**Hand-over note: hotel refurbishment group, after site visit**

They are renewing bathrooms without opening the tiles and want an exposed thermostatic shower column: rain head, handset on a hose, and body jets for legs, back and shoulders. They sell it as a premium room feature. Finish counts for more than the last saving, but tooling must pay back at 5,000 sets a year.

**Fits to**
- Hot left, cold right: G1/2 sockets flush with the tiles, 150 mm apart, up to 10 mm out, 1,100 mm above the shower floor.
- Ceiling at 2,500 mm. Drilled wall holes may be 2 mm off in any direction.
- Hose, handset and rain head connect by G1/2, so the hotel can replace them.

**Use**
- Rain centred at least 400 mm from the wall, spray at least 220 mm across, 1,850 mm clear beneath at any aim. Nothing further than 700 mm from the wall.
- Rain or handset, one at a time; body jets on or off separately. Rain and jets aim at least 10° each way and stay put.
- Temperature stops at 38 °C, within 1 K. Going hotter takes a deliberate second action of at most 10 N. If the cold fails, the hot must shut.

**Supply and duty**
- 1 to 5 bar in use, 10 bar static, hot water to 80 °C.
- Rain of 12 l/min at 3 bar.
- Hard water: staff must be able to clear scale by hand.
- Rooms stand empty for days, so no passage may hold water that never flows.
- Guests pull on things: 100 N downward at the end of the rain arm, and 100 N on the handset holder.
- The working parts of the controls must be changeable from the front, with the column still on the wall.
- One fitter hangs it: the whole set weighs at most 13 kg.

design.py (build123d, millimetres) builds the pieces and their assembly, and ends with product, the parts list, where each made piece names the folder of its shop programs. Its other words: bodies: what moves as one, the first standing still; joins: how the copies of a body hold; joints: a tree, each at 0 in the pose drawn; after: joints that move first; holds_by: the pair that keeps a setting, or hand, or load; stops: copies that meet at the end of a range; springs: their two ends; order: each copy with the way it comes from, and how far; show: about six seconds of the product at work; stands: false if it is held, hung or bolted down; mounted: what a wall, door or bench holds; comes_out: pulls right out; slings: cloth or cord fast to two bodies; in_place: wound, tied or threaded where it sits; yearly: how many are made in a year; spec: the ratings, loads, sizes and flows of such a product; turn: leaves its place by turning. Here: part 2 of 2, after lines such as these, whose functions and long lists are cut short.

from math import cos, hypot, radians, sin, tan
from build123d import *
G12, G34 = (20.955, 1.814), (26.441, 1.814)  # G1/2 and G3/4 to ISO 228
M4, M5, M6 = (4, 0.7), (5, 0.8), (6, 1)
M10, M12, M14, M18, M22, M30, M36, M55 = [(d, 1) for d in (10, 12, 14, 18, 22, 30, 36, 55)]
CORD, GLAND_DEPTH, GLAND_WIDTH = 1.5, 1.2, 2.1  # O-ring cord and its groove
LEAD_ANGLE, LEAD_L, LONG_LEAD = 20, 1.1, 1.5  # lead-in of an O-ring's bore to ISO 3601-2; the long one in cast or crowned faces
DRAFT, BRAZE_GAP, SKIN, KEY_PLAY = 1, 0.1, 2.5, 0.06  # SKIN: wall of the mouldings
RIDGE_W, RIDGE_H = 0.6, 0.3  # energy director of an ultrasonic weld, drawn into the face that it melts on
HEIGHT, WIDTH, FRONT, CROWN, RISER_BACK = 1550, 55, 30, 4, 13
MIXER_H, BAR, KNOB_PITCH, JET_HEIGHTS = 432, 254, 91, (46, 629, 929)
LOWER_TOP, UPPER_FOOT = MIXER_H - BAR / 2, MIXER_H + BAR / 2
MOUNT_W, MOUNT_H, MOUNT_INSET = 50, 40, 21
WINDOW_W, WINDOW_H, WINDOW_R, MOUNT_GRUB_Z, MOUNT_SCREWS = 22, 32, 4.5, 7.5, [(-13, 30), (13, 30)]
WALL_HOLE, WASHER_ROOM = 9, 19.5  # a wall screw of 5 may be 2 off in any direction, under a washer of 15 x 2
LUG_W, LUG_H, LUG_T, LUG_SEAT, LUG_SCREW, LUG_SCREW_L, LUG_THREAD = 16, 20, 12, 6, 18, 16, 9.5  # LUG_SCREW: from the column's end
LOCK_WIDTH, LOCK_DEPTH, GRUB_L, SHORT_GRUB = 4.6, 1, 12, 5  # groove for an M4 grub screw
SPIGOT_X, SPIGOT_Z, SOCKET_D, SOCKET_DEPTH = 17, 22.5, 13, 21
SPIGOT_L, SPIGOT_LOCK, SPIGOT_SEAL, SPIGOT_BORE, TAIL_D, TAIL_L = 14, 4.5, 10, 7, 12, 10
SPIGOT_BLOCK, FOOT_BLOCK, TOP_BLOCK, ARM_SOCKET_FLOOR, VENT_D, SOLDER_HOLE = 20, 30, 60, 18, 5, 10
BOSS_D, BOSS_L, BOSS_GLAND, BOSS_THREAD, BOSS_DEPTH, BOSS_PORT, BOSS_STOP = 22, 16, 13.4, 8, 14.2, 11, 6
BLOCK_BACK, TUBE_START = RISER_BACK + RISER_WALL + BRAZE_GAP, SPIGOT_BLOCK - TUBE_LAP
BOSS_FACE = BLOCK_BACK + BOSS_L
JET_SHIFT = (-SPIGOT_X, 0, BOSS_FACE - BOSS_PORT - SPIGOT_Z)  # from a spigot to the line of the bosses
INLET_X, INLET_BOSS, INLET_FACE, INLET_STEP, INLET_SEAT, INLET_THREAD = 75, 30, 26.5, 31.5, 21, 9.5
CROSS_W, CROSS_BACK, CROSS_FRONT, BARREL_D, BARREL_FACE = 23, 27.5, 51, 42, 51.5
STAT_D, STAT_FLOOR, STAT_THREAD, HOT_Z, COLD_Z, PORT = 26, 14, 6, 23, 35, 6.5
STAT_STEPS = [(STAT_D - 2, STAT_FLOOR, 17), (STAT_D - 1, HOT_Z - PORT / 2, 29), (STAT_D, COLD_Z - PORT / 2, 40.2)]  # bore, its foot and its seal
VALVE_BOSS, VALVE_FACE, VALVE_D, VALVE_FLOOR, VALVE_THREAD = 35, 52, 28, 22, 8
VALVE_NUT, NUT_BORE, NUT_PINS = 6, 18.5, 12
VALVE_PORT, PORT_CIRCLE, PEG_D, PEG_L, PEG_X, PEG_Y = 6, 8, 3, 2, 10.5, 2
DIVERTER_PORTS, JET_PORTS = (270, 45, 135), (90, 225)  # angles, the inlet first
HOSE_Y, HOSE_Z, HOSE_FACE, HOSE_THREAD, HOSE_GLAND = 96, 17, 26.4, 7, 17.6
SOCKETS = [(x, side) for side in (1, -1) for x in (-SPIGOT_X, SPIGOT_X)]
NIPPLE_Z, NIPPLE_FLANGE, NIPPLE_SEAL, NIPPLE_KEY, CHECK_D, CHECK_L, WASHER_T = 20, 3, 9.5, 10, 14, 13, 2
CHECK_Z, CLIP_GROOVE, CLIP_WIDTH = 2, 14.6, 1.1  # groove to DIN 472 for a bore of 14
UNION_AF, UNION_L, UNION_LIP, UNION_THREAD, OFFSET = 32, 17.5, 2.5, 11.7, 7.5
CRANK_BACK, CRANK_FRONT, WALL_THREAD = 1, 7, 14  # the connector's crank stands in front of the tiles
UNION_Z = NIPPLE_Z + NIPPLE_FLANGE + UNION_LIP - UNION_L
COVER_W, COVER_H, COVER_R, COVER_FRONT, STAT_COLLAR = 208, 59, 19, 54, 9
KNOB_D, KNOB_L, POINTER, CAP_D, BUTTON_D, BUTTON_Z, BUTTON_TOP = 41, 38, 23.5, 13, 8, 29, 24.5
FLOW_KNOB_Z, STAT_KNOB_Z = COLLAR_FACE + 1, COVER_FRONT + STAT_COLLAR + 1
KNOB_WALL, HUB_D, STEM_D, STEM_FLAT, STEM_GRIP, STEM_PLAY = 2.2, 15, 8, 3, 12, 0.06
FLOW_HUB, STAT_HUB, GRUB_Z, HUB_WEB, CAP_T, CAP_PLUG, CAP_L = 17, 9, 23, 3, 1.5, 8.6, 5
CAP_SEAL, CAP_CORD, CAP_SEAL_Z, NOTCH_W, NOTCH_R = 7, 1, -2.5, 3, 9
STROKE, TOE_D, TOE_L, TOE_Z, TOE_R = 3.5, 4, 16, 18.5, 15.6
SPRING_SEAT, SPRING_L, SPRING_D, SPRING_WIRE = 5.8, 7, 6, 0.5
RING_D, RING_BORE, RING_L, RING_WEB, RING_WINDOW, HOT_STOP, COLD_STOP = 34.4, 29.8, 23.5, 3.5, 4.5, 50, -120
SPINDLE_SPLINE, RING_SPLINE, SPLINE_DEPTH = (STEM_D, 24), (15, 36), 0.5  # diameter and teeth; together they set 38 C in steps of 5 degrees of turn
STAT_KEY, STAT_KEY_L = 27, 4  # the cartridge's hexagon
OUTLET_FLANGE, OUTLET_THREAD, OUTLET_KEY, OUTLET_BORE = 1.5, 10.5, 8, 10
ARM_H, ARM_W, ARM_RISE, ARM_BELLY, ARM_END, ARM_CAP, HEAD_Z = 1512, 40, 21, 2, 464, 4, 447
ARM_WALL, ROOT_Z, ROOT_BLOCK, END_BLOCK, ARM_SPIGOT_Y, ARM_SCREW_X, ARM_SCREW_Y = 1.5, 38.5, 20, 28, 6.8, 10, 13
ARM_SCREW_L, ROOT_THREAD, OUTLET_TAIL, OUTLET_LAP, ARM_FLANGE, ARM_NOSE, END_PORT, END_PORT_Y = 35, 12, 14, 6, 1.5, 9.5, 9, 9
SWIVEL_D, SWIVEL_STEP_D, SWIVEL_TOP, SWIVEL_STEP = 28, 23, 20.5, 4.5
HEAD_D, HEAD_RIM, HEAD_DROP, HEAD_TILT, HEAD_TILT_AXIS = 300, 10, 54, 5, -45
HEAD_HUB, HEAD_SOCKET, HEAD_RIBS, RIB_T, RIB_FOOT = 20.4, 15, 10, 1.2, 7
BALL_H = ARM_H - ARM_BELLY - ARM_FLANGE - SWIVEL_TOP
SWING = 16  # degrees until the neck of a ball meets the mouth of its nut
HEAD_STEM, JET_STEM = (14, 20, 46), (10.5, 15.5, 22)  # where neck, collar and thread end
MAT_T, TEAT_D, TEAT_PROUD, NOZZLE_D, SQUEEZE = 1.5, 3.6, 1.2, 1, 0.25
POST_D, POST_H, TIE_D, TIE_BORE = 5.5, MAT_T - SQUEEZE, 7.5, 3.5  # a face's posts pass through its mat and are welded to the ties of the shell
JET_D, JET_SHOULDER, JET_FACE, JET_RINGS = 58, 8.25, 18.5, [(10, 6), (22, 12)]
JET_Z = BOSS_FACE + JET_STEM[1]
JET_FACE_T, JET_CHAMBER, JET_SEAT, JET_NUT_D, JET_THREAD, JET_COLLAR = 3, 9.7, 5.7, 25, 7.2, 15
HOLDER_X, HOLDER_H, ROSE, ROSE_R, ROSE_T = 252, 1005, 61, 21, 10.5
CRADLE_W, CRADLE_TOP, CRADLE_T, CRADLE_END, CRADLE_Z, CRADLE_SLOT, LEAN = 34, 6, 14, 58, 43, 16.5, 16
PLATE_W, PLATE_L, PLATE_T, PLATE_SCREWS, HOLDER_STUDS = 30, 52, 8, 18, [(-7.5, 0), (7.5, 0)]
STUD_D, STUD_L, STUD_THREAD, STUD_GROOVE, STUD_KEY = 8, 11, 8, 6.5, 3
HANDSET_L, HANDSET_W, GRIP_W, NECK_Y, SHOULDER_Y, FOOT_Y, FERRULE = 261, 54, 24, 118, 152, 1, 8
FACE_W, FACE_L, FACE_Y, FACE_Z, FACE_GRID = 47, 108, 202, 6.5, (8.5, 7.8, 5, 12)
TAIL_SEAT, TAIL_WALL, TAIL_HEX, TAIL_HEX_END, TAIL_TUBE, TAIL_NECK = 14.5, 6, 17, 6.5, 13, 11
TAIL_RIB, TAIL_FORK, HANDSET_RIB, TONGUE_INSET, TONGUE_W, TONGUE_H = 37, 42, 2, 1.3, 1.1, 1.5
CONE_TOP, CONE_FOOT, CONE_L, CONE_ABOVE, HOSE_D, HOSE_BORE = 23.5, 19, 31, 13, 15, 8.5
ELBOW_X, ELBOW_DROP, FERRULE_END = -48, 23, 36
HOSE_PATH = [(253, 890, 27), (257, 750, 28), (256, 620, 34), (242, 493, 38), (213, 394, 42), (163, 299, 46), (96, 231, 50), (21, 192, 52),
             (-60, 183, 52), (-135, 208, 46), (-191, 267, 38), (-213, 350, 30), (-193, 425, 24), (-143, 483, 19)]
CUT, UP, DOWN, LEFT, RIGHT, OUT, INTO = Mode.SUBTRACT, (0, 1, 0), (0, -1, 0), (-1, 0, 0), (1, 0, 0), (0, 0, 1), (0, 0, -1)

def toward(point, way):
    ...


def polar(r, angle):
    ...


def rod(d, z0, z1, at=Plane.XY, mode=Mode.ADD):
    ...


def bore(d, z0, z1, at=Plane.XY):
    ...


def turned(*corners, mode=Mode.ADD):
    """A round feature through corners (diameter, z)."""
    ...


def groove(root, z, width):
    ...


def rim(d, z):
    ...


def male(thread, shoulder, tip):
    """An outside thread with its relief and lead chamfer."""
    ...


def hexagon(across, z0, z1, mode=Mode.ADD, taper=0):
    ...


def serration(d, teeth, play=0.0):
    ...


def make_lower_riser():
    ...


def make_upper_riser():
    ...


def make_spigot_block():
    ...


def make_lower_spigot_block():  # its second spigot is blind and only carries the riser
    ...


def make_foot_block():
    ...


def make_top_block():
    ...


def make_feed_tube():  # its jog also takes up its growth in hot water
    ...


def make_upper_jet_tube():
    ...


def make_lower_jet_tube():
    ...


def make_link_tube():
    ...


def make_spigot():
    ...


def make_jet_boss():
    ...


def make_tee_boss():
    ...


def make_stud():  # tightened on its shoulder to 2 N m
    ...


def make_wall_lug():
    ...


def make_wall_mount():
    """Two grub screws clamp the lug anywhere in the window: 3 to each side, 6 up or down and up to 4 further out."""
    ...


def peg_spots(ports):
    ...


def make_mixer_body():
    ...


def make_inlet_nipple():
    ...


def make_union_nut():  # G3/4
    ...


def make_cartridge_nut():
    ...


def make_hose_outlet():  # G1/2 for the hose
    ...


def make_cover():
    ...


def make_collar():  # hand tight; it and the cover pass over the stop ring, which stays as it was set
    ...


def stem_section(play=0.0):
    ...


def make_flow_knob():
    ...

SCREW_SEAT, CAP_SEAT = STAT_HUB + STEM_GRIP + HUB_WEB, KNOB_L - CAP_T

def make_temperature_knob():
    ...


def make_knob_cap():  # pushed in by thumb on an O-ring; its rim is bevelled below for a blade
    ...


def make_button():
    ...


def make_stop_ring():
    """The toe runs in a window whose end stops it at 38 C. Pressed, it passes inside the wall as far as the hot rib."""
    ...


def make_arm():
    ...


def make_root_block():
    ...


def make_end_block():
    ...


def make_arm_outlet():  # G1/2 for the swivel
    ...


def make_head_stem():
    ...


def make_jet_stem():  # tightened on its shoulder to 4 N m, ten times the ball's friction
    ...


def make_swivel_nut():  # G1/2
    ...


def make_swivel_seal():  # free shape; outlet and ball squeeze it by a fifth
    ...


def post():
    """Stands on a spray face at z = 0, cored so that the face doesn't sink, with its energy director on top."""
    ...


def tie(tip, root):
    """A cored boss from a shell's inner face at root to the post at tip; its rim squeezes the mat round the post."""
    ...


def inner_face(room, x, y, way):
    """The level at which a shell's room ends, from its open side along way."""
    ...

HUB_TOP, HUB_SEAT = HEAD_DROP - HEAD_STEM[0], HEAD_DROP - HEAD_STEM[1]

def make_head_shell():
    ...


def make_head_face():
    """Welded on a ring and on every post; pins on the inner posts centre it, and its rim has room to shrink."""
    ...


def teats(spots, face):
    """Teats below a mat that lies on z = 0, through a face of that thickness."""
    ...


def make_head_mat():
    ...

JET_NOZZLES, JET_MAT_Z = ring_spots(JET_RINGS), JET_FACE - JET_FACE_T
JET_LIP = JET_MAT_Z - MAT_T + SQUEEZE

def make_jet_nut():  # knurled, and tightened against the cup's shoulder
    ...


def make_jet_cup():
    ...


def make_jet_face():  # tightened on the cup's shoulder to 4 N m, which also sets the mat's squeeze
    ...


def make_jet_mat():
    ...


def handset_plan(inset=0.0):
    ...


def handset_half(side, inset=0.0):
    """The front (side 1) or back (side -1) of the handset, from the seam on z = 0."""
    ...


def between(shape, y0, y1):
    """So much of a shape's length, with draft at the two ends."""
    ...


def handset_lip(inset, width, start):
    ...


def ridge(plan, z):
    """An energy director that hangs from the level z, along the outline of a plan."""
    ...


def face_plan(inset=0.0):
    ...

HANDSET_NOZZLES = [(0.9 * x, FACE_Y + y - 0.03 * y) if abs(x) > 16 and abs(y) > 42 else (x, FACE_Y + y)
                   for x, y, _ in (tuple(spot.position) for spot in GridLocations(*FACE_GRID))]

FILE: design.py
HANDSET_POSTS = [((column + row % 2) * FACE_GRID[0], FACE_Y + (2 * row - 5) * FACE_GRID[1]) for row in range(6) for column in (-1.5, 0.5)]
FACE_SEAT, COLLAR_END, TAIL_COLLAR = FACE_Z - SKIN, FERRULE + TAIL_WALL, GRIP_W - 2 * SKIN
GRIP_AXIS = toward((0, 0, 0), UP)

def handset_hollow(room, end, rib, saddle):
    """Leaves an end wall, and a rib with a saddle for the tail."""
    add([between(room, COLLAR_END, rib - HANDSET_RIB / 2), between(room, rib + HANDSET_RIB / 2, end)], mode=CUT)
    bore(saddle + 0.2, rib - HANDSET_RIB, rib + HANDSET_RIB, GRIP_AXIS)


def tail_socket(start=0):
    """A hexagon that keys the tail, and the whole round bore for its seal."""
    with BuildPart() as p:
        hexagon(TAIL_HEX + 0.1, TAIL_HEX_END + 0.1, start, taper=-0.6)
        mouth = TAIL_SEAT + 2 * LEAD_L * tan(radians(LEAD_ANGLE))
        turned((0, TAIL_HEX_END), (mouth, TAIL_HEX_END), (mouth, TAIL_HEX_END + 0.1), (TAIL_SEAT, TAIL_HEX_END + 0.1 + LEAD_L), (TAIL_SEAT, COLLAR_END + 0.5), (0, COLLAR_END + 0.5))
    return Rot(-90, 0, 0) * p.part


def make_handset_back():
    """Carries the whole foot, with a collar that the front is welded over, and the ties of the face."""
    room, weld = handset_half(-1, SKIN), FERRULE + TAIL_WALL / 2
    ties = [Pos(x, y) * tie(FACE_SEAT - POST_H, inner_face(room, x, y, INTO)) for x, y in HANDSET_POSTS]
    with BuildPart() as collar:
        turned((0, FERRULE - 1), (TAIL_COLLAR, FERRULE - 1), (TAIL_COLLAR, weld - RIDGE_W / 2), (TAIL_COLLAR + 2 * RIDGE_H, weld),
               (TAIL_COLLAR, weld + RIDGE_W / 2), (TAIL_COLLAR, COLLAR_END - 0.4), (0, COLLAR_END - 0.2))
    with BuildPart() as p:
        add(handset_half(-1))
        add(between(handset_half(1), 0, FERRULE))
        handset_hollow(room, HANDSET_L, TAIL_RIB, TAIL_TUBE)
        add(handset_lip(TONGUE_INSET - 0.1, TONGUE_W + 0.4, FERRULE + 1), mode=CUT)
        add([Rot(-90, 0, 0) * collar.part, *ties])
        add(tail_socket(), mode=CUT)
    return p.part


def make_handset_front():
    """Its rib is a fork that locks the tail in."""
    with BuildPart() as p:
        add(between(handset_half(1), FERRULE + 0.05, HANDSET_L + 1))
        handset_hollow(handset_half(1, SKIN), FACE_Y - FACE_L / 2 - 2, TAIL_FORK, TAIL_NECK)
        bore(TAIL_COLLAR, 0, COLLAR_END + 0.5, GRIP_AXIS)
        add(handset_lip(TONGUE_INSET, TONGUE_W, FERRULE + 1.2))
        add(between(ridge(handset_plan(TONGUE_INSET + TONGUE_W / 2), -TONGUE_H), FERRULE + 1.5, HANDSET_L + 1))
        for inset, floor in ((0, FACE_SEAT), (1.5, FACE_SEAT - POST_H), (4, 0)):
            extrude(Pos(0, 0, floor) * face_plan(inset), FACE_Z, dir=OUT, mode=CUT)
    return p.part


def make_handset_face():
    one = Rot(180, 0, 0) * post()
    with BuildPart() as p:
        extrude(face_plan(0.1), SKIN, dir=OUT)
        add(ridge(face_plan(0.8), 0))
        with Locations(HANDSET_NOZZLES):
            bore(TEAT_D + 0.2, 0, SKIN)
        with Locations(HANDSET_POSTS):
            add(one)
    return p.part


def make_handset_mat():  # drawn with its teats down, and turned over to fit
    with BuildPart() as p:
        extrude(face_plan(1.8), MAT_T, dir=OUT)
        teats(HANDSET_NOZZLES, SKIN)
        with Locations([(-x, y) for x, y in HANDSET_POSTS]):
            bore(POST_D, 0, MAT_T)
    return p.part


def make_handset_tail():  # G1/2 for the hose
    end = TAIL_FORK + 4
    with BuildPart() as p:
        rod(22, 0, FOOT_Y - 0.05)
        hexagon(TAIL_HEX, 0, TAIL_HEX_END)
        rod(TAIL_SEAT - 0.1, 0, COLLAR_END)
        rod(TAIL_TUBE, 0, end)
        chamfer(rim(TAIL_SEAT - 0.1, COLLAR_END) + rim(TAIL_TUBE, end), 0.4)
        groove(TAIL_SEAT - 2 * GLAND_DEPTH, FERRULE + TAIL_WALL / 2, GLAND_WIDTH)
        groove(TAIL_NECK, TAIL_FORK, HANDSET_RIB + 0.5)
        male(G12, 0, -OUTLET_THREAD)
        bore(HOSE_BORE, -OUTLET_THREAD, end)
        for side in (RIGHT, UP):  # cross holes beside the seal let running water sweep the grip
            bore(4, -TAIL_TUBE, TAIL_TUBE, toward((0, 0, COLLAR_END + 2.5), side))
    return p.part


CRADLE_SEAM, CRADLE_FOOT = CRADLE_TOP - 3, CRADLE_TOP - CRADLE_T


def cradle_forging():
    """Flat above and round below, with stock at its root."""
    with BuildPart() as p:
        with BuildSketch(Plane.XZ.offset(-CRADLE_SEAM)) as plan:
            with Locations((0, ROSE_T - 2)):
                Rectangle(CRADLE_W, CRADLE_END - ROSE_T + 2, align=(Align.CENTER, Align.MIN))
            fillet(plan.vertices().group_by(Axis.Y)[-1], 13)
        extrude(plan.sketch, CRADLE_SEAM - CRADLE_TOP, taper=5)
        extrude(plan.sketch, CRADLE_T + CRADLE_SEAM - CRADLE_TOP, taper=5)
        for level, radius in ((0, 8), (-1, 1.5)):
            fillet(p.edges().group_by(Axis.Y)[level].filter_by_position(Axis.Z, ROSE_T, CRADLE_END), radius)
    return p.part


CONE = Pos(0, 0, CRADLE_Z) * Rot(LEAN, 0, 0) * Pos(0, CONE_ABOVE, 0)  # the handset's foot, seen from the holder
CONE_AXIS = CONE * Rot(-90, 0, 0)


def make_cradle():
    with BuildPart() as p:
        add(cradle_forging())
        split(bisect_by=Plane.XY.offset(ROSE_T))
        with Locations(CONE_AXIS * Pos(0, 0, -CONE_L / 2)):
            Cone(CONE_FOOT / 2, CONE_TOP / 2, CONE_L, mode=CUT)
        with Locations(CONE * Pos(0, -CONE_L / 2, 15)):
            Box(CRADLE_SLOT, CONE_L + 10, 30, mode=CUT)
        with Locations(HOLDER_STUDS):
            bore(STUD_D, 0, PLATE_T + STUD_L + 1)
            bore(M4[0], 0, CRADLE_T, toward((0, 0, PLATE_T + STUD_GROOVE), DOWN))
    return p.part


def rose_form(inset):
    with BuildPart() as p:
        with BuildSketch():
            RectangleRounded(ROSE - 2 * inset, ROSE - 2 * inset, ROSE_R - inset)
        extrude(amount=ROSE_T - inset, taper=DRAFT)
        fillet(p.edges().group_by(Axis.Z)[-1], max(2.5 - inset, 0.5))
    return p.part


def make_rose():
    with BuildPart() as p:
        add(rose_form(0))
        add(rose_form(SKIN), mode=CUT)
        with Locations(HOLDER_STUDS):
            bore(STUD_D + 0.5, 0, ROSE_T)
    return p.part


def make_holder_plate():
    with BuildPart() as p:
        Box(PLATE_W, PLATE_L, PLATE_T, align=(Align.CENTER, Align.CENTER, Align.MIN))
        with Locations(HOLDER_STUDS):
            bore(M6[0], 0, PLATE_T)
        with Locations((0, PLATE_SCREWS, PLATE_T), (0, -PLATE_SCREWS, PLATE_T)):
            CounterBoreHole(WALL_HOLE / 2, WASHER_ROOM / 2, 6)
    return p.part


# Bought parts

def o_ring(inside, cord=CORD):
    return Torus((inside + cord) / 2, cord / 2)


def sleeve(outside, inside, z0, z1):
    with BuildPart() as p:
        rod(outside, z0, z1)
        bore(inside, z0, z1)
    return p.part


def make_grub_screw(length=GRUB_L):
    with BuildPart() as p:
        rod(M4[0], -length, 0)
        chamfer(rim(M4[0], -length), 0.45)
        hexagon(2, -2, 0, CUT)
    return p.part


def make_arm_screw():
    with BuildPart() as p:
        turned((0, 0), (11.2, 0), (5, -3.1), (5, -ARM_SCREW_L), (0, -ARM_SCREW_L))
        hexagon(3, -2, 0, CUT)
    return p.part


def cap_screw(d, length, head, key):
    with BuildPart() as p:
        turned((0, d), (head, d), (head, 0), (d, 0), (d, -length), (0, -length))
        hexagon(key, 0.45 * d, d, CUT)
    return p.part


def make_circlip():
    with BuildPart() as p:
        add(sleeve(CLIP_GROOVE - 0.04, CHECK_D - 3, -1, 0))
        with Locations((0, CHECK_D / 2, 0)):
            Box(3, CHECK_D / 2, 3, mode=CUT)
    return p.part


def make_toe_pin():
    with BuildPart() as p:
        rod(TOE_D, 0, TOE_L)
        chamfer(p.edges().filter_by(GeomType.CIRCLE), 0.4)
    return p.part


def make_connector():  # G3/4 toward the mixer, G1/2 into a socket that is flush with the tiles
    pipe = Plane((0, -OFFSET, 0))
    with BuildPart() as p:
        rod(G34[0], CRANK_FRONT, NIPPLE_Z - WASHER_T)
        with BuildSketch(Plane((0, -OFFSET / 2, CRANK_BACK))):
            SlotCenterToCenter(OFFSET, 24, rotation=90)
        extrude(amount=CRANK_FRONT - CRANK_BACK)
        rod(G12[0], CRANK_BACK - WALL_THREAD, CRANK_BACK, pipe)
        bore(15, CRANK_BACK + 2, NIPPLE_Z)
        bore(14, CRANK_BACK - WALL_THREAD, CRANK_FRONT - 2, pipe)
    return p.part


def disc_cartridge(ports):
    """The shell of a ceramic disc cartridge with its fixed disc, standing on the floor of its bore."""
    top = VALVE_FACE - VALVE_NUT - VALVE_FLOOR
    with BuildPart() as p:
        rod(VALVE_D - 0.2, 0, top)
        rod(18, top, top + 8)
        bore(24, 5, 13)
        bore(STEM_D + 0.04, 13, top + 8)
        with Locations([polar(PORT_CIRCLE, a) for a in ports]):
            bore(VALVE_PORT, 0, 5)
            bore(VALVE_PORT + 3.4, 0, GLAND_DEPTH)
        with Locations(peg_spots(ports)):
            rod(PEG_D, -PEG_L, 0)
    return p.part

def disc_stem(ports):
    """The turning disc, whose hollow joins the inlet to an outlet after a quarter turn."""
    hub = FLOW_KNOB_Z + FLOW_HUB - VALVE_FLOOR
    with BuildPart() as p:
        rod(23.96, 5.01, 12.99)
        with BuildSketch(Plane.XY.offset(5).rotated((0, 0, ports[0]))):
            Circle(11.2)
            Polygon((0, 0), polar(20, 105), polar(20, 180), polar(20, 255), align=None, mode=CUT)
        extrude(amount=6.5, mode=CUT)
        rod(STEM_D, 12, hub)
        extrude(Pos(0, 0, hub) * stem_section(), STEM_GRIP, dir=OUT)
    return p.part


STAT_HEAD, STAT_NECK = COVER_FRONT + STAT_COLLAR, STAT_KNOB_Z + STAT_HUB

def make_thermostat():
    with BuildPart() as p:
        for d, foot, _ in STAT_STEPS:
            rod(d - 0.1, foot + 0.5, BARREL_FACE)
        rod(M30[0], BARREL_FACE - STAT_THREAD, BARREL_FACE)
        rod(M36[0], BARREL_FACE, STAT_HEAD - STAT_KEY_L)
        hexagon(STAT_KEY, STAT_HEAD - STAT_KEY_L, STAT_HEAD)
        extrude(Pos(0, 0, STAT_HEAD) * serration(*RING_SPLINE), STAT_NECK - STAT_HEAD - 0.3, dir=OUT)
        for d, _, seal in STAT_STEPS:
            groove(d - 2 * GLAND_DEPTH, seal, GLAND_WIDTH)
        for z in (HOT_Z, COLD_Z):
            groove(19, z, PORT)
            bore(PORT, -STAT_D, STAT_D, toward((0, 0, z), RIGHT))
        bore(13, STAT_FLOOR, COLD_Z + PORT / 2 + 1)
        bore(STEM_D + 0.04, COVER_FRONT, STAT_NECK)
        bore(12.1, COVER_FRONT, COVER_FRONT + 3)
    return p.part


def make_thermostat_spindle():
    with BuildPart() as p:
        rod(12, COVER_FRONT + 0.02, COVER_FRONT + 2.98)
        rod(STEM_D, COVER_FRONT + 1, STAT_NECK)
        extrude(Pos(0, 0, STAT_NECK) * serration(*SPINDLE_SPLINE), STEM_GRIP, dir=OUT)
        bore(M4[0], STAT_NECK + 2, STAT_NECK + STEM_GRIP)
    return p.part


def at(x, height, out):
    """A place on the wall, with Z pointing into the room."""
    return Pos(x, -out, height) * Rot(90, 0, 0)


def place(x, height, out, way):
    return at(0, 0, 0) * toward((x, height, out), way).location


MIXER, ARM, HOLDER = at(0, MIXER_H, 0), at(0, ARM_H, 0), at(HOLDER_X, HOLDER_H, 0)
HANDSET, HOSE_CONE = HOLDER * CONE, HOLDER * CONE_AXIS
OUTLET = place(-HOSE_FACE, MIXER_H + HOSE_Y, HOSE_Z, LEFT)
ELBOW = place(ELBOW_X, MIXER_H + HOSE_Y, HOSE_Z, (*polar(1, 180 + ELBOW_DROP), 0))
OUTLET_END = OUTLET_FLANGE + OUTLET_THREAD


def make_hose_cone():  # G1/2
    with BuildPart() as p:
        turned((0, 0), (CONE_TOP, 0), (CONE_FOOT, -CONE_L), (0, -CONE_L))
        bore(G12[0], -OUTLET_THREAD - 0.2, 0)
        bore(19, -OUTLET_THREAD - WASHER_T, 0)
        bore(HOSE_BORE, -CONE_L, 0)
        bore(HOSE_D, -CONE_L, 10 - CONE_L)
    return p.part


def make_hose_elbow():  # G1/2 nut, ball and ferrule
    ball, ferrule = -ELBOW_X - HOSE_FACE, Plane(OUTLET.inverse() * ELBOW)
    with BuildPart() as p:
        rod(23.5, OUTLET_FLANGE + 1.5, OUTLET_END + 4.5)
        chamfer(p.edges().filter_by(GeomType.CIRCLE), 0.8)
        with PolarLocations(13.9, 8), Locations((0, 0, OUTLET_END - 2)):
            Cylinder(2.7, 9, mode=CUT)
        with Locations((0, 0, ball)):
            Sphere(10)
        rod(19.5, 11, FERRULE_END, ferrule)
        rod(14, 0, 11, ferrule)
        bore(G12[0], 0, OUTLET_END + 0.2)
        bore(19, 0, OUTLET_END + WASHER_T)
        bore(HOSE_BORE, 0, ball + 1)
        bore(HOSE_BORE, -1, FERRULE_END, ferrule)
        bore(HOSE_D, FERRULE_END - 10, FERRULE_END, ferrule)
    return p.part


def make_hose():
    start, end = Plane(HOSE_CONE).offset(10 - CONE_L), Plane(ELBOW).offset(FERRULE_END - 10)
    with BuildPart() as p:
        with BuildLine():
            first, last = Line(start.origin, start.offset(-12).origin), Line(end.offset(12).origin, end.origin)
            Spline(first @ 1, *[at(*spot).position for spot in HOSE_PATH], last @ 0, tangents=(first % 1, last % 0))
        with BuildSketch(start):
            Circle(HOSE_D / 2)
            Circle(HOSE_BORE / 2, mode=CUT)
        sweep()
    return p.part


# Places of the copies
VALVES = [MIXER * Pos(0, y) for y in (KNOB_PITCH, -KNOB_PITCH)]
INLETS = [MIXER * Pos(x, 0) for x in (-INLET_X, INLET_X)]
STAT_KNOB = MIXER * Pos(0, 0, STAT_KNOB_Z)
BUTTON = STAT_KNOB * Pos(0, 0, BUTTON_Z) * Rot(-90, 0, 0)
SPIGOTS = [place(x, MIXER_H + side * BAR / 2, SPIGOT_Z, (0, -side, 0)) for x, side in SOCKETS] + [place(0, ARM_H + ARM_SPIGOT_Y, ROOT_Z, INTO)]
HALF_TURN = Rot(0, 0, 180)
MOUNTS = [at(0, MOUNT_INSET, 0), at(0, HEIGHT - MOUNT_INSET, 0)]
LUGS = [m * turn * Pos(0, 0, RISER_BACK) * Rot(0, 180, 0) for m, turn in zip(MOUNTS, (HALF_TURN, Location()))]
UPPER_BLOCK, LOWER_BLOCK = at(0, UPPER_FOOT, 0), at(0, LOWER_TOP, 0) * HALF_TURN
FEED_START, JET_START = [Plane((x, TUBE_START, SPIGOT_Z), x_dir=shift, z_dir=UP).location for x, shift in ((-SPIGOT_X, RIGHT), (SPIGOT_X, JET_SHIFT))]
BOSSES = [at(0, h, BOSS_FACE) for h in JET_HEIGHTS]
JETS = [at(0, h, JET_Z) for h in JET_HEIGHTS]
SWIVEL = Pos(0, -HEAD_Z, BALL_H)
TILT_AXIS = (*polar(1, HEAD_TILT_AXIS), 0)
BALL = SWIVEL * Location((0, 0, 0), TILT_AXIS, -HEAD_TILT)
HEAD = BALL * Pos(0, 0, -HEAD_DROP)
STUD_NECK = STUD_D / 2 - LOCK_DEPTH
GRUBS = [*[place(x, MIXER_H + side * (BAR / 2 - SPIGOT_LOCK), SPIGOT_Z - SOCKET_D / 2 + LOCK_DEPTH - GRUB_L, INTO) for x, side in SOCKETS],
         *[m * toward((side * (LUG_W / 2 + GRUB_L), 0, MOUNT_GRUB_Z), (side, 0, 0)).location for side in (-1, 1) for m in MOUNTS],
         *[v * toward((0, -STEM_FLAT - GRUB_L, FLOW_KNOB_Z + GRUB_Z), DOWN).location for v in VALVES]]
CRADLE_GRUBS = [HOLDER * toward((x, -STUD_NECK - SHORT_GRUB, PLATE_T + STUD_GROOVE), DOWN).location for x, _ in HOLDER_STUDS]


def each(places, piece, shift=Location()):
    return [place * shift * piece for place in places]


if __name__ == "__main__":
    stud, jet_boss, port_seal = make_stud(), make_jet_boss(), o_ring(VALVE_PORT)
    inner_seal, middle_seal, outer_seal = [MIXER * Pos(0, 0, z) * o_ring(d - 2.5) for d, _, z in STAT_STEPS]
    assembly = Compound(children=[
        MIXER * make_mixer_body(),  # Mixer body-1
        MIXER * make_cover(),  # Cover-1
        MIXER * Pos(0, 0, COVER_FRONT) * make_collar(),  # Collar-1
        *each(INLETS, make_connector()),  # Offset connector
        *each(INLETS, sleeve(24, 12, -WASHER_T - 0.2, 0.2), Pos(0, 0, NIPPLE_Z)),  # Strainer washer
        *each(INLETS, make_union_nut(), Pos(0, 0, UNION_Z)),  # Union nut
        *each(INLETS, make_inlet_nipple(), Pos(0, 0, NIPPLE_Z)),  # Inlet nipple
        *each(INLETS, o_ring(18.5), Pos(0, 0, NIPPLE_Z + NIPPLE_SEAL)),  # Nipple seal
        *each(INLETS, sleeve(CHECK_D - 0.04, 9, 0.05, CHECK_L), Pos(0, 0, NIPPLE_Z + CHECK_Z)),  # Check valve
        *each(INLETS, make_circlip(), Pos(0, 0, NIPPLE_Z + CHECK_Z - 0.05)),  # Circlip
        MIXER * make_thermostat(),  # Thermostat-1
        MIXER * make_thermostat_spindle(),  # Thermostat spindle-1
        inner_seal,  # Inner thermostat seal-1
        middle_seal,  # Middle thermostat seal-1
        outer_seal,  # Outer thermostat seal-1
        MIXER * Pos(0, 0, STAT_HEAD) * make_stop_ring(),  # Stop ring-1
        STAT_KNOB * make_temperature_knob(),  # Temperature knob-1
        STAT_KNOB * Pos(0, 0, SCREW_SEAT) * cap_screw(M4[0], 10, 7, 3),  # Knob screw-1
        STAT_KNOB * Pos(0, 0, CAP_SEAT) * make_knob_cap(),  # Knob cap-1
        STAT_KNOB * Pos(0, 0, CAP_SEAT + CAP_SEAL_Z) * o_ring(CAP_SEAL, CAP_CORD),  # Cap seal-1
        BUTTON * make_button(),  # Button-1
        BUTTON * Pos(0, 0, SPRING_SEAT) * sleeve(SPRING_D, SPRING_D - 2 * SPRING_WIRE, 0, SPRING_L),  # Button spring-1
        STAT_KNOB * Pos(0, TOE_R, TOE_Z) * make_toe_pin(),  # Toe pin-1
        VALVES[0] * Pos(0, 0, VALVE_FLOOR) * disc_cartridge(DIVERTER_PORTS),  # Diverter-1
        VALVES[0] * Pos(0, 0, VALVE_FLOOR) * disc_stem(DIVERTER_PORTS),  # Diverter stem-1
        VALVES[1] * Pos(0, 0, VALVE_FLOOR) * disc_cartridge(JET_PORTS),  # Jet valve-1
        VALVES[1] * Pos(0, 0, VALVE_FLOOR) * disc_stem(JET_PORTS),  # Jet valve stem-1
        *[v * Pos(*polar(PORT_CIRCLE, a), VALVE_FLOOR + GLAND_DEPTH / 2) * port_seal for v, ports in zip(VALVES, (DIVERTER_PORTS, JET_PORTS)) for a in ports],  # Port seal
        *each(VALVES, make_cartridge_nut(), Pos(0, 0, VALVE_FACE - VALVE_NUT)),  # Cartridge nut
        *each(VALVES, make_flow_knob(), Pos(0, 0, FLOW_KNOB_Z)),  # Flow knob
        OUTLET * make_hose_outlet(),  # Hose outlet-1
        OUTLET * Pos(0, 0, -GLAND_DEPTH / 2) * o_ring(14),  # Outlet seal-1
        at(0, 0, 0) * make_lower_riser(),  # Lower riser-1
        at(0, UPPER_FOOT, 0) * make_upper_riser(),  # Upper riser-1
        UPPER_BLOCK * make_spigot_block(),  # Spigot block-1
        LOWER_BLOCK * make_lower_spigot_block(),  # Lower spigot block-1
        at(0, 0, 0) * make_foot_block(),  # Foot block-1
        at(0, HEIGHT - TOP_BLOCK, 0) * make_top_block(),  # Top block-1
        UPPER_BLOCK * FEED_START * make_feed_tube(),  # Feed tube-1
        UPPER_BLOCK * JET_START * make_upper_jet_tube(),  # Upper jet tube-1
        LOWER_BLOCK * JET_START * make_lower_jet_tube(),  # Lower jet tube-1
        BOSSES[1] * toward((0, BOSS_STOP, -BOSS_PORT), UP).location * make_link_tube(),  # Link tube-1
        *each(SPIGOTS, make_spigot()),  # Spigot
        *each(SPIGOTS, o_ring(10.5), Pos(0, 0, SPIGOT_SEAL)),  # Spigot seal
        *[m * turn * make_wall_mount() for m, turn in zip(MOUNTS, (Location(), HALF_TURN))],  # Wall mount
        *each(LUGS, make_wall_lug()),  # Wall lug
        *each(LUGS, cap_screw(M5[0], LUG_SCREW_L, 8.5, 4), Pos(0, MOUNT_INSET - LUG_SCREW, LUG_SEAT)),  # Lug screw
        *[HOLDER * Pos(x, y, PLATE_T) * stud for x, y in HOLDER_STUDS],  # Stud
        *each(GRUBS, make_grub_screw()),  # Grub screw
        *each(CRADLE_GRUBS, make_grub_screw(SHORT_GRUB)),  # Cradle screw
        BOSSES[0] * HALF_TURN * jet_boss,  # Jet boss-1
        BOSSES[1] * make_tee_boss(),  # Tee boss-1
        BOSSES[2] * jet_boss,  # Jet boss-2
        *each(JETS, make_jet_stem()),  # Jet stem
        *each(BOSSES, o_ring(M10[0]), Pos(0, 0, -GLAND_DEPTH / 2)),  # Stem seal
        *each(JETS, make_jet_nut()),  # Jet nut
        *each(JETS, o_ring(15, 2), Pos(0, 0, JET_SEAT - 0.8)),  # Ball seal
        *each(JETS, make_jet_cup()),  # Jet cup
        *each(JETS, make_jet_mat(), Pos(0, 0, JET_MAT_Z) * Rot(180, 0, 0)),  # Jet mat
        *each(JETS, make_jet_face()),  # Jet face
        ARM * make_arm(),  # Arm-1
        ARM * Pos(0, 0, ROOT_Z) * make_root_block(),  # Root block-1
        ARM * Pos(0, 0, ARM_END - ARM_CAP) * make_end_block(),  # End block-1
        place(0, ARM_H - ARM_BELLY, HEAD_Z, DOWN) * make_arm_outlet(),  # Arm outlet-1
        *[place(x, ARM_H + ARM_SCREW_Y, RISER_BACK, INTO) * make_arm_screw() for x in (-ARM_SCREW_X, ARM_SCREW_X)],  # Arm screw
        SWIVEL * make_swivel_nut(),  # Swivel nut-1
        SWIVEL * make_swivel_seal(),  # Swivel seal-1
        BALL * make_head_stem(),  # Head stem-1
        BALL * Pos(0, 0, 2.5 - HEAD_STEM[1]) * o_ring(12.5),  # Head seal-1
        HEAD * make_head_shell(),  # Head shell-1
        HEAD * Pos(0, 0, SKIN) * make_head_mat(),  # Head mat-1
        HEAD * make_head_face(),  # Head face-1
        HOLDER * make_holder_plate(),  # Holder plate-1
        HOLDER * make_rose(),  # Rose-1
        HOLDER * make_cradle(),  # Cradle-1
        HANDSET * make_handset_back(),  # Handset back-1
        HANDSET * make_handset_front(),  # Handset front-1
        HANDSET * Pos(0, 0, FACE_SEAT) * Rot(0, 180, 0) * make_handset_mat(),  # Handset mat-1
        HANDSET * Pos(0, 0, FACE_SEAT) * make_handset_face(),  # Handset face-1
        HOSE_CONE * make_handset_tail(),  # Handset tail-1
        HOSE_CONE * Pos(0, 0, FERRULE + TAIL_WALL / 2) * o_ring(12),  # Tail seal-1
        *[end * sleeve(18.6, 10, -0.2, WASHER_T + 0.2) for end in (OUTLET * Pos(0, 0, OUTLET_END), HOSE_CONE * Pos(0, 0, -OUTLET_THREAD - WASHER_T))],  # Hose washer
        HOSE_CONE * make_hose_cone(),  # Hose cone-1
        OUTLET * make_hose_elbow(),  # Hose elbow-1
        Location() * make_hose(),  # Hose-1
    ])


def made(name, material, finish, *threads, **more):
    return {name: {"folder": name.lower().replace(" ", "_"), "material": material, "finish": finish, "threads": list(threads), **more}}


def bought(name, what, material, finish, *threads, **more):
    return {name: {"bought": what, "material": material, "finish": finish, **({"threads": list(threads)} if threads else {}), **more}}


def thread(size, male, z0, z1, at=Plane.XY):
    return {"male": male, "d": size[0], "pitch": size[1], "from": list(at.offset(z0).origin), "to": list(at.offset(z1).origin)}


def copies(name, *numbers):
    return [f"{name}-{n}" for n in numbers]


def put(names, way=None, travel=40):
    return {"put": [names] if isinstance(names, str) else names, **({"from": way, "travel": travel} if way else {})}


def spot(frame, x=0.0, y=0.0, z=0.0):
    return list((frame * Pos(x, y, z)).position)


def way(frame, x=0.0, y=0.0, z=0.0):
    return list((frame * Pos(x, y, z)).position - frame.position)

BRASS, TUBE, STEEL, EPDM = "brass CW617N", "brass C260", "stainless steel 304", "rubber EPDM"
ROOM, WALL, ABOVE, BELOW, WEST, EAST = [0, -1, 0], [0, 1, 0], [0, 0, 1], [0, 0, -1], [-1, 0, 0], [1, 0, 0]
STAT, DIVERTER, JET_VALVE = "thermostatic cartridge 26 mm, 20 to 50 C, 10 bar", "ceramic diverter cartridge 28 mm, two ways and off", "ceramic quarter-turn cartridge 28 mm"
HOSE = "shower hose G1/2 x 1500, smooth, with cone and swivel end"

product = {
    "name": "Exposed thermostatic shower column",
    "yearly": 5000,

    "pieces": {
        **made("Mixer body", "brass CC754S", "chrome", thread(M14, False, 0, HOSE_THREAD, toward((-HOSE_FACE, HOSE_Y, HOSE_Z), RIGHT)),
               *[thread(M18, False, INLET_STEP, INLET_STEP + INLET_THREAD, Plane((x, 0, 0))) for x in (-INLET_X, INLET_X)],
               thread(M30, False, BARREL_FACE, BARREL_FACE - STAT_THREAD),
               *[thread(M30, False, VALVE_FACE, VALVE_FACE - VALVE_THREAD, Plane((0, y, 0))) for y in (-KNOB_PITCH, KNOB_PITCH)]),
        **made("Cover", "ABS", "chrome"),
        **made("Collar", BRASS, "chrome", thread(M36, False, 0, STAT_COLLAR)),
        **made("Union nut", BRASS, "nickel", thread(G34, False, 0, UNION_THREAD)),
        **made("Inlet nipple", BRASS, "brass", thread(M18, True, INLET_STEP - NIPPLE_Z, INLET_STEP - NIPPLE_Z + INLET_THREAD - 1.5)),
        **made("Stop ring", "acetal (POM)", "white plastic"),
        **made("Temperature knob", "zinc", "chrome"),
        **made("Knob cap", BRASS, "chrome"),
        **made("Button", BRASS, "chrome"),
        **made("Button spring", STEEL, "stainless steel"),
        **made("Cartridge nut", BRASS, "brass", thread(M30, True, 0, VALVE_NUT)),
        **made("Flow knob", "zinc", "chrome"),
        **made("Hose outlet", BRASS, "chrome", thread(M14, True, 0, -HOSE_THREAD), thread(G12, True, OUTLET_FLANGE, OUTLET_END)),
        **made("Lower riser", TUBE, "chrome"),
        **made("Upper riser", TUBE, "chrome"),
        **made("Spigot block", BRASS, "chrome"),
        **made("Lower spigot block", BRASS, "chrome"),
        **made("Foot block", BRASS, "chrome", thread(M5, False, BLOCK_BACK, BLOCK_BACK + LUG_THREAD, Plane((0, LUG_SCREW, 0)))),
        **made("Top block", BRASS, "chrome", thread(M5, False, BLOCK_BACK, BLOCK_BACK + LUG_THREAD, Plane((0, TOP_BLOCK - LUG_SCREW, 0)))),
        **made("Feed tube", "copper", "copper"),
        **made("Upper jet tube", "copper", "copper"),
        **made("Lower jet tube", "copper", "copper"),
        **made("Link tube", "copper", "copper"),
        **made("Spigot", BRASS, "brass"),
        **made("Wall mount", BRASS, "chrome"),
        **made("Wall lug", BRASS, "brass"),
        **made("Stud", BRASS, "brass", thread(M6, True, 0, -STUD_THREAD)),
        **made("Jet boss", BRASS, "brass", thread(M10, False, -GLAND_DEPTH, -BOSS_THREAD)),
        **made("Tee boss", BRASS, "brass", thread(M10, False, -GLAND_DEPTH, -BOSS_THREAD)),
        **made("Jet stem", BRASS, "chrome", thread(M10, True, -JET_STEM[1], -JET_STEM[2])),
        **made("Jet nut", BRASS, "chrome", thread(M22, False, JET_SEAT, JET_SEAT - JET_THREAD)),
        **made("Jet cup", BRASS, "chrome", thread(M22, True, JET_SEAT, 0), thread(M55, True, JET_SHOULDER, JET_LIP)),
        **made("Jet mat", "silicone", "black rubber"),
        **made("Jet face", BRASS, "chrome", thread(M55, False, JET_SHOULDER, JET_LIP)),
        **made("Arm", TUBE, "chrome"),
        **made("Root block", BRASS, "chrome"),
        **made("End block", BRASS, "chrome"),
        **made("Arm outlet", BRASS, "chrome", thread(G12, True, ARM_FLANGE, ARM_FLANGE + ARM_NOSE)),
        **made("Swivel nut", BRASS, "chrome", thread(G12, False, SWIVEL_TOP, SWIVEL_TOP - OUTLET_THREAD)),
        **made("Swivel seal", EPDM, "black rubber"),
        **made("Head stem", BRASS, "chrome", thread(M12, True, -HEAD_STEM[1], -HEAD_STEM[2])),
        **made("Head shell", "ABS", "chrome", thread(M12, False, HUB_SEAT, RIB_FOOT)),
        **made("Head mat", "silicone", "#b4bcbc plastic"),
        **made("Head face", "ABS", "#4d5858 plastic"),
        **made("Holder plate", BRASS, "brass", *[thread(M6, False, 0, PLATE_T, Plane((x, y, 0))) for x, y in HOLDER_STUDS]),
        **made("Rose", "ABS", "chrome"),
        **made("Cradle", BRASS, "chrome"),
        **made("Handset back", "ABS", "chrome"),
        **made("Handset front", "ABS", "chrome"),
        **made("Handset mat", "silicone", "black rubber"),
        **made("Handset face", "ABS", "#566363 plastic"),
        **made("Handset tail", BRASS, "chrome", thread(G12, True, 0, -OUTLET_THREAD)),
        **bought("Thermostat", STAT, "brass", "brass", thread(M30, True, BARREL_FACE, BARREL_FACE - STAT_THREAD), thread(M36, True, BARREL_FACE, STAT_HEAD - STAT_KEY_L)),
        **bought("Thermostat spindle", STAT, "brass", "brass", thread(M4, False, STAT_NECK + STEM_GRIP, STAT_NECK + 2)),
        **bought("Diverter", DIVERTER, "brass", "brass"),
        **bought("Diverter stem", DIVERTER, "brass", "brass"),
        **bought("Jet valve", JET_VALVE, "brass", "brass"),
        **bought("Jet valve stem", JET_VALVE, "brass", "brass"),
        **bought("Offset connector", "S-connector G1/2 x G3/4", "brass", "brass", thread(G34, True, CRANK_FRONT, NIPPLE_Z - WASHER_T)),
        **bought("Strainer washer", "G3/4 washer with mesh strainer", EPDM, "black rubber"),
        **bought("Check valve", "check valve cartridge 14 mm, 10 bar", "acetal (POM)", "white plastic"),
        **bought("Circlip", "DIN 472 circlip 14 x 1", "stainless spring steel 301", "stainless steel", flexible=True),
        **bought("Hose", HOSE, EPDM, "chrome"),
        **bought("Hose cone", HOSE, "brass", "chrome", thread(G12, False, 0, -OUTLET_THREAD)),
        **bought("Hose elbow", HOSE, "brass", "chrome", thread(G12, False, OUTLET_FLANGE + 1.5, OUTLET_END)),
        **bought("Hose washer", "G1/2 flat washer", EPDM, "black rubber"),
        **{name: {"bought": f"ORING {size}", "material": EPDM} for name, size in (
            ("Nipple seal", "18.5x1.5"), ("Port seal", "6x1.5"), ("Outlet seal", "14x1.5"),
            ("Inner thermostat seal", "21.5x1.5"), ("Middle thermostat seal", "22.5x1.5"), ("Outer thermostat seal", "23.5x1.5"),
            ("Tail seal", "12x1.5"), ("Spigot seal", "10.5x1.5"), ("Stem seal", "10x1.5"), ("Head seal", "12.5x1.5"), ("Ball seal", "15x2"), ("Cap seal", "7x1"))},
        **{name: {"bought": size, "material": STEEL, "finish": "stainless steel"} for name, size in (
            ("Grub screw", f"ISO4026 M4x{GRUB_L}"), ("Cradle screw", f"ISO4026 M4x{SHORT_GRUB}"), ("Arm screw", f"ISO10642 M5x{ARM_SCREW_L}"),
            ("Knob screw", "ISO4762 M4x10"), ("Lug screw", f"ISO4762 M5x{LUG_SCREW_L}"), ("Toe pin", f"ISO2338 {TOE_D}x{TOE_L}"))},
    },
    "bodies": {
        "column": ["Mixer body-1"],
        "diverter knob": ["Flow knob-1", "Diverter stem-1", "Grub screw-9"],
        "jet knob": ["Flow knob-2", "Jet valve stem-1", "Grub screw-10"],
        "temperature knob": ["Temperature knob-1", "Thermostat spindle-1", "Knob screw-1", "Knob cap-1", "Cap seal-1", "Button spring-1"],
        "button": ["Button-1", "Toe pin-1"],
        "handset": [f"{name}-1" for name in ("Handset back", "Handset front", "Handset mat", "Handset face", "Handset tail", "Tail seal", "Hose cone")] + ["Hose washer-2"],
        "rain head": ["Head stem-1", "Head seal-1", "Head shell-1", "Head mat-1", "Head face-1"],
        **{f"jet {n}": [f"{name}-{n}" for name in ("Jet nut", "Ball seal", "Jet cup", "Jet mat", "Jet face")] for n in (1, 2, 3)},
    },
    "joins": [
        *[[a, b, "solder"] for a, others in {
            "Spigot block-1": ["Spigot-1", "Spigot-2", "Feed tube-1", "Upper jet tube-1"], "Top block-1": ["Feed tube-1"],
            "Tee boss-1": ["Upper jet tube-1", "Link tube-1"], "Jet boss-2": ["Link tube-1"],
            "Lower spigot block-1": ["Spigot-3", "Spigot-4", "Lower jet tube-1"], "Jet boss-1": ["Lower jet tube-1"],
            "Root block-1": ["Arm-1", "Spigot-5"], "End block-1": ["Arm-1", "Arm outlet-1"]}.items() for b in others],
        # The risers are then soft soldered over them, which melts no braze; these seams hold no water
        *[["Upper riser-1", b, "solder"] for b in ("Spigot block-1", "Top block-1", "Tee boss-1", "Jet boss-2")],
        *[["Lower riser-1", b, "solder"] for b in ("Lower spigot block-1", "Foot block-1", "Jet boss-1")],
        # Welded by ultrasound, on faces that were masked for plating
        ["Head face-1", "Head shell-1", "weld"], ["Handset front-1", "Handset back-1", "weld"],
        ["Handset face-1", "Handset front-1", "weld"], ["Handset face-1", "Handset back-1", "weld"],
        # Epoxy locks the thread in the head
        ["Head stem-1", "Head shell-1", "glue"],
        *[[f"Circlip-{n}", f"Inlet nipple-{n}", "snap"] for n in (1, 2)],
        ["Toe pin-1", "Button-1", "press"], ["Cap seal-1", "Temperature knob-1", "press"],
    ],
    "joints": [
        {"name": "diverter", "type": "hinge", "on": "column", "moves": "diverter knob", "at": spot(VALVES[0]), "axis": ROOM, "range": [-90, 90], "holds_by": ["Diverter-1", "Diverter stem-1"]},
        {"name": "jets", "type": "hinge", "on": "column", "moves": "jet knob", "at": spot(VALVES[1]), "axis": ROOM, "range": [0, 90], "holds_by": ["Jet valve-1", "Jet valve stem-1"]},
        # The button is needed only above 38 C; the cold side turns without it
        {"name": "temperature", "type": "hinge", "on": "column", "moves": "temperature knob", "at": spot(MIXER), "axis": ROOM, "range": [COLD_STOP, HOT_STOP],
         "after": {"override": STROKE}, "holds_by": ["Thermostat-1", "Thermostat spindle-1"]},
        {"name": "override", "type": "slide", "on": "temperature knob", "moves": "button", "at": spot(BUTTON), "axis": BELOW, "range": [0, STROKE]},
        {"name": "head", "type": "ball", "on": "column", "moves": "rain head", "at": spot(BALL), "axis": ABOVE, "range": {"tilt": [-19, 12], "lean": [-19, 12]}, "holds_by": ["Swivel seal-1", "Head stem-1"]},
        # Once out of its cone, the handset goes wherever the hose reaches
        {"name": "lift", "type": "slide", "on": "column", "moves": "handset", "at": spot(HANDSET), "axis": way(HANDSET, y=1), "range": [0, 80], "comes_out": True},
        *[{"name": f"aim {n}", "type": "ball", "on": "column", "moves": f"jet {n}", "at": spot(j), "axis": ROOM, "range": [-SWING, SWING],
           "holds_by": [f"Ball seal-{n}", f"Jet stem-{n}"]} for n, j in enumerate(JETS, 1)],
    ],
    "stops": [
        {"joint": "temperature", "at": HOT_STOP, "between": ["Toe pin-1", "Stop ring-1"]},
        {"joint": "temperature", "at": COLD_STOP, "between": ["Toe pin-1", "Stop ring-1"]},
        {"joint": "override", "at": 0, "between": ["Toe pin-1", "Temperature knob-1"]},
        {"joint": "override", "at": STROKE, "between": ["Button-1", "Temperature knob-1"]},
    ],
    "slings": [["Hose-1", "column", "handset"]],
    "springs": [{"copy": "Button spring-1", "from": ["temperature knob", spot(BUTTON, z=SPRING_SEAT)], "to": ["button", spot(BUTTON, z=SPRING_SEAT + SPRING_L)]}],
    "order": [
        {"group": "upper riser", "steps": [
            put("Spigot block-1"), put(copies("Spigot", 1, 2), BELOW),
            *[put(name, ABOVE) for name in ("Feed tube-1", "Upper jet tube-1", "Tee boss-1", "Link tube-1", "Jet boss-2", "Top block-1")],
            put("Upper riser-1", ABOVE, 1020), put(copies("Spigot seal", 1, 2), BELOW)]},
        {"group": "lower riser", "steps": [
            put("Lower spigot block-1"), put(copies("Spigot", 3, 4), ABOVE), put("Lower jet tube-1", BELOW), put("Jet boss-1", BELOW),
            put("Lower riser-1", BELOW, 330), put("Foot block-1", BELOW), put(copies("Spigot seal", 3, 4), ABOVE)]},
        {"group": "arm", "steps": [
            put("Root block-1"), put("Spigot-5", WALL), put("Arm-1", ROOM), put("End block-1", ROOM), put("Arm outlet-1", BELOW), put("Spigot seal-5", WALL)]},
        *[{"group": f"inlet {n}", "steps": [
            put(f"Inlet nipple-{n}"), put(f"Union nut-{n}", ROOM), put(f"Nipple seal-{n}", ROOM)]} for n in (1, 2)],
        {"group": "thermostat", "steps": [put(["Thermostat-1", "Thermostat spindle-1"]), *[put(f"{which} thermostat seal-1", WALL) for which in ("Outer", "Middle", "Inner")]]},
        {"group": "diverter", "steps": [put(["Diverter-1", "Diverter stem-1"]), put(copies("Port seal", 1, 2, 3), WALL)]},
        {"group": "jet valve", "steps": [put(["Jet valve-1", "Jet valve stem-1"]), put(copies("Port seal", 4, 5), WALL)]},
        {"group": "temperature knob", "steps": [put("Temperature knob-1"), put("Button spring-1", ABOVE), put("Button-1", ABOVE), put("Toe pin-1", WALL)]},
        {"group": "cap", "steps": [put("Knob cap-1"), put("Cap seal-1", WALL)]},
        *[{"group": f"stem {n}", "steps": [put(f"Jet stem-{n}"), put(f"Jet nut-{n}", WALL), put(f"Stem seal-{n}", WALL)]} for n in (1, 2, 3)],
        *[{"group": f"jet {n}", "steps": [put(f"Jet cup-{n}"), put(f"Jet mat-{n}", ROOM), put(f"Jet face-{n}", ROOM), put(f"Ball seal-{n}", WALL)]} for n in (1, 2, 3)],
        {"group": "swivel", "steps": [put("Swivel nut-1"), {**put("Head stem-1", ABOVE, 70), "turn": {"at": spot(BALL), "axis": TILT_AXIS, "angle": HEAD_TILT}}, put("Head seal-1", way(BALL, z=-1))]},
        {"group": "head", "steps": [
            put("Head face-1"), put("Head mat-1", way(BALL, z=1)), put("Head shell-1", way(BALL, z=1)), put("@swivel", way(BALL, z=1)), put("Swivel seal-1", ABOVE)]},
        {"group": "tail", "steps": [put("Handset tail-1"), put("Tail seal-1", way(HANDSET, y=1))]},
        {"group": "handset", "steps": [
            put("Handset back-1"), put("@tail", way(HANDSET, y=-1), 60), *[put(name, way(HANDSET, z=1)) for name in ("Handset front-1", "Handset mat-1", "Handset face-1")]]},
        put("Mixer body-1"), put("@inlet 1", WALL), put("@inlet 2", WALL), put(copies("Check valve", 1, 2), WALL), put(copies("Circlip", 1, 2), WALL),
        put("Outlet seal-1", WEST), put("Hose outlet-1", WEST),
        put("@thermostat", ROOM, 60), put("Stop ring-1", ROOM), put("@diverter", ROOM), put("@jet valve", ROOM), put(copies("Cartridge nut", 1, 2), ROOM),
        put(copies("Flow knob", 1, 2), ROOM), put(copies("Grub screw", 9, 10), BELOW, 25),
        put("@upper riser", ABOVE), put("@lower riser", BELOW), put(copies("Grub screw", 1, 2, 3, 4), WALL),
        put("@arm", ROOM), put(copies("Arm screw", 1, 2), WALL), put(copies("Wall lug", 1, 2), WALL), put(copies("Lug screw", 1, 2), WALL),
        *[put(f"@{part} {n}", ROOM) for n in (1, 2, 3) for part in ("stem", "jet")],
        # On site, connectors and mounts are on the wall first, and the column is pushed onto them
        put(copies("Strainer washer", 1, 2), WALL), put(copies("Offset connector", 1, 2), WALL), put(copies("Wall mount", 1, 2), WALL),
        put(copies("Grub screw", 5, 6), WEST), put(copies("Grub screw", 7, 8), EAST),
        put("Cover-1", ROOM, 100), put("Collar-1", ROOM), put("@temperature knob", ROOM), put("Knob screw-1", ROOM), put("@cap", ROOM),
        put("@head", BELOW), put("Holder plate-1", ROOM), put(copies("Stud", 1, 2), ROOM), put("Rose-1", ROOM), put("Cradle-1", ROOM), put(copies("Cradle screw", 1, 2), BELOW),
        put("Hose washer-1", WEST), put("Hose elbow-1", WEST), put("Hose cone-1", way(HANDSET, y=1)), {"put": ["Hose-1"], "in_place": "threaded"},
        put("Hose washer-2", way(HANDSET, y=1)), put("@handset", way(HANDSET, y=1)),
    ],
    "show": [
        {"move": {"temperature": COLD_STOP / 2}, "seconds": 0.7},
        {"move": {"temperature": 0, "diverter": 90}, "seconds": 0.9},
        {"move": {"override": STROKE, "head.tilt": 12}, "seconds": 0.7},
        {"move": {"temperature": HOT_STOP, "head.tilt": -8, "jets": 90}, "seconds": 1},
        {"move": {"diverter": -90, "lift": 80, "aim 1.tilt": 15, "aim 2.tilt": -15, "aim 3.lean": 15}, "seconds": 1.2},
        {"move": {"temperature": 0, "diverter": 0, "jets": 0, "lift": 0, "head.tilt": 0, "aim 1.tilt": 0, "aim 2.tilt": 0, "aim 3.lean": 0}, "seconds": 1.2},
        {"move": {"override": 0}, "seconds": 0.3},
    ],
    "spec": {
        "size": [None, None, HEIGHT],
        "mates": [["Union nut-1", "G3/4"], ["Union nut-2", "G3/4"], ["Hose outlet-1", "G1/2"], ["Arm outlet-1", "G1/2"], ["Handset tail-1", "G1/2"]],
        "loads": [{"in": "Mixer body-1", "bar": 10}, *[{"on": copy, "newtons": 100, "way": BELOW} for copy in ("End block-1", "Cradle-1")]],
        "flows": [
            {"of": "water", "bar": 5, "bore": 6, "in": spot(INLETS[0], 0, -OFFSET, -11), "out": spot(HEAD, z=HEAD_RIM - 2), "open": {"diverter": 90}, "shut": {"diverter": 0}},
            {"of": "water", "bar": 5, "bore": 6, "in": spot(INLETS[1], 0, -OFFSET, -11), "out": spot(HANDSET, 0, FACE_Y, -3), "open": {"diverter": -90}, "shut": {"diverter": 0}},
            *[{"of": "water", "bar": 5, "bore": 6, "in": spot(INLETS[0], 0, -OFFSET, -11), "out": spot(j, z=JET_SEAT), "open": {"jets": 90}, "shut": {"jets": 0}} for j in (JETS[0], JETS[2])],
        ],
    },
    "stands": False,
    # Each takes two wall screws, and the pipes in the wall also carry the offset connectors
    "mounted": [*copies("Wall mount", 1, 2), "Holder plate-1"],
}
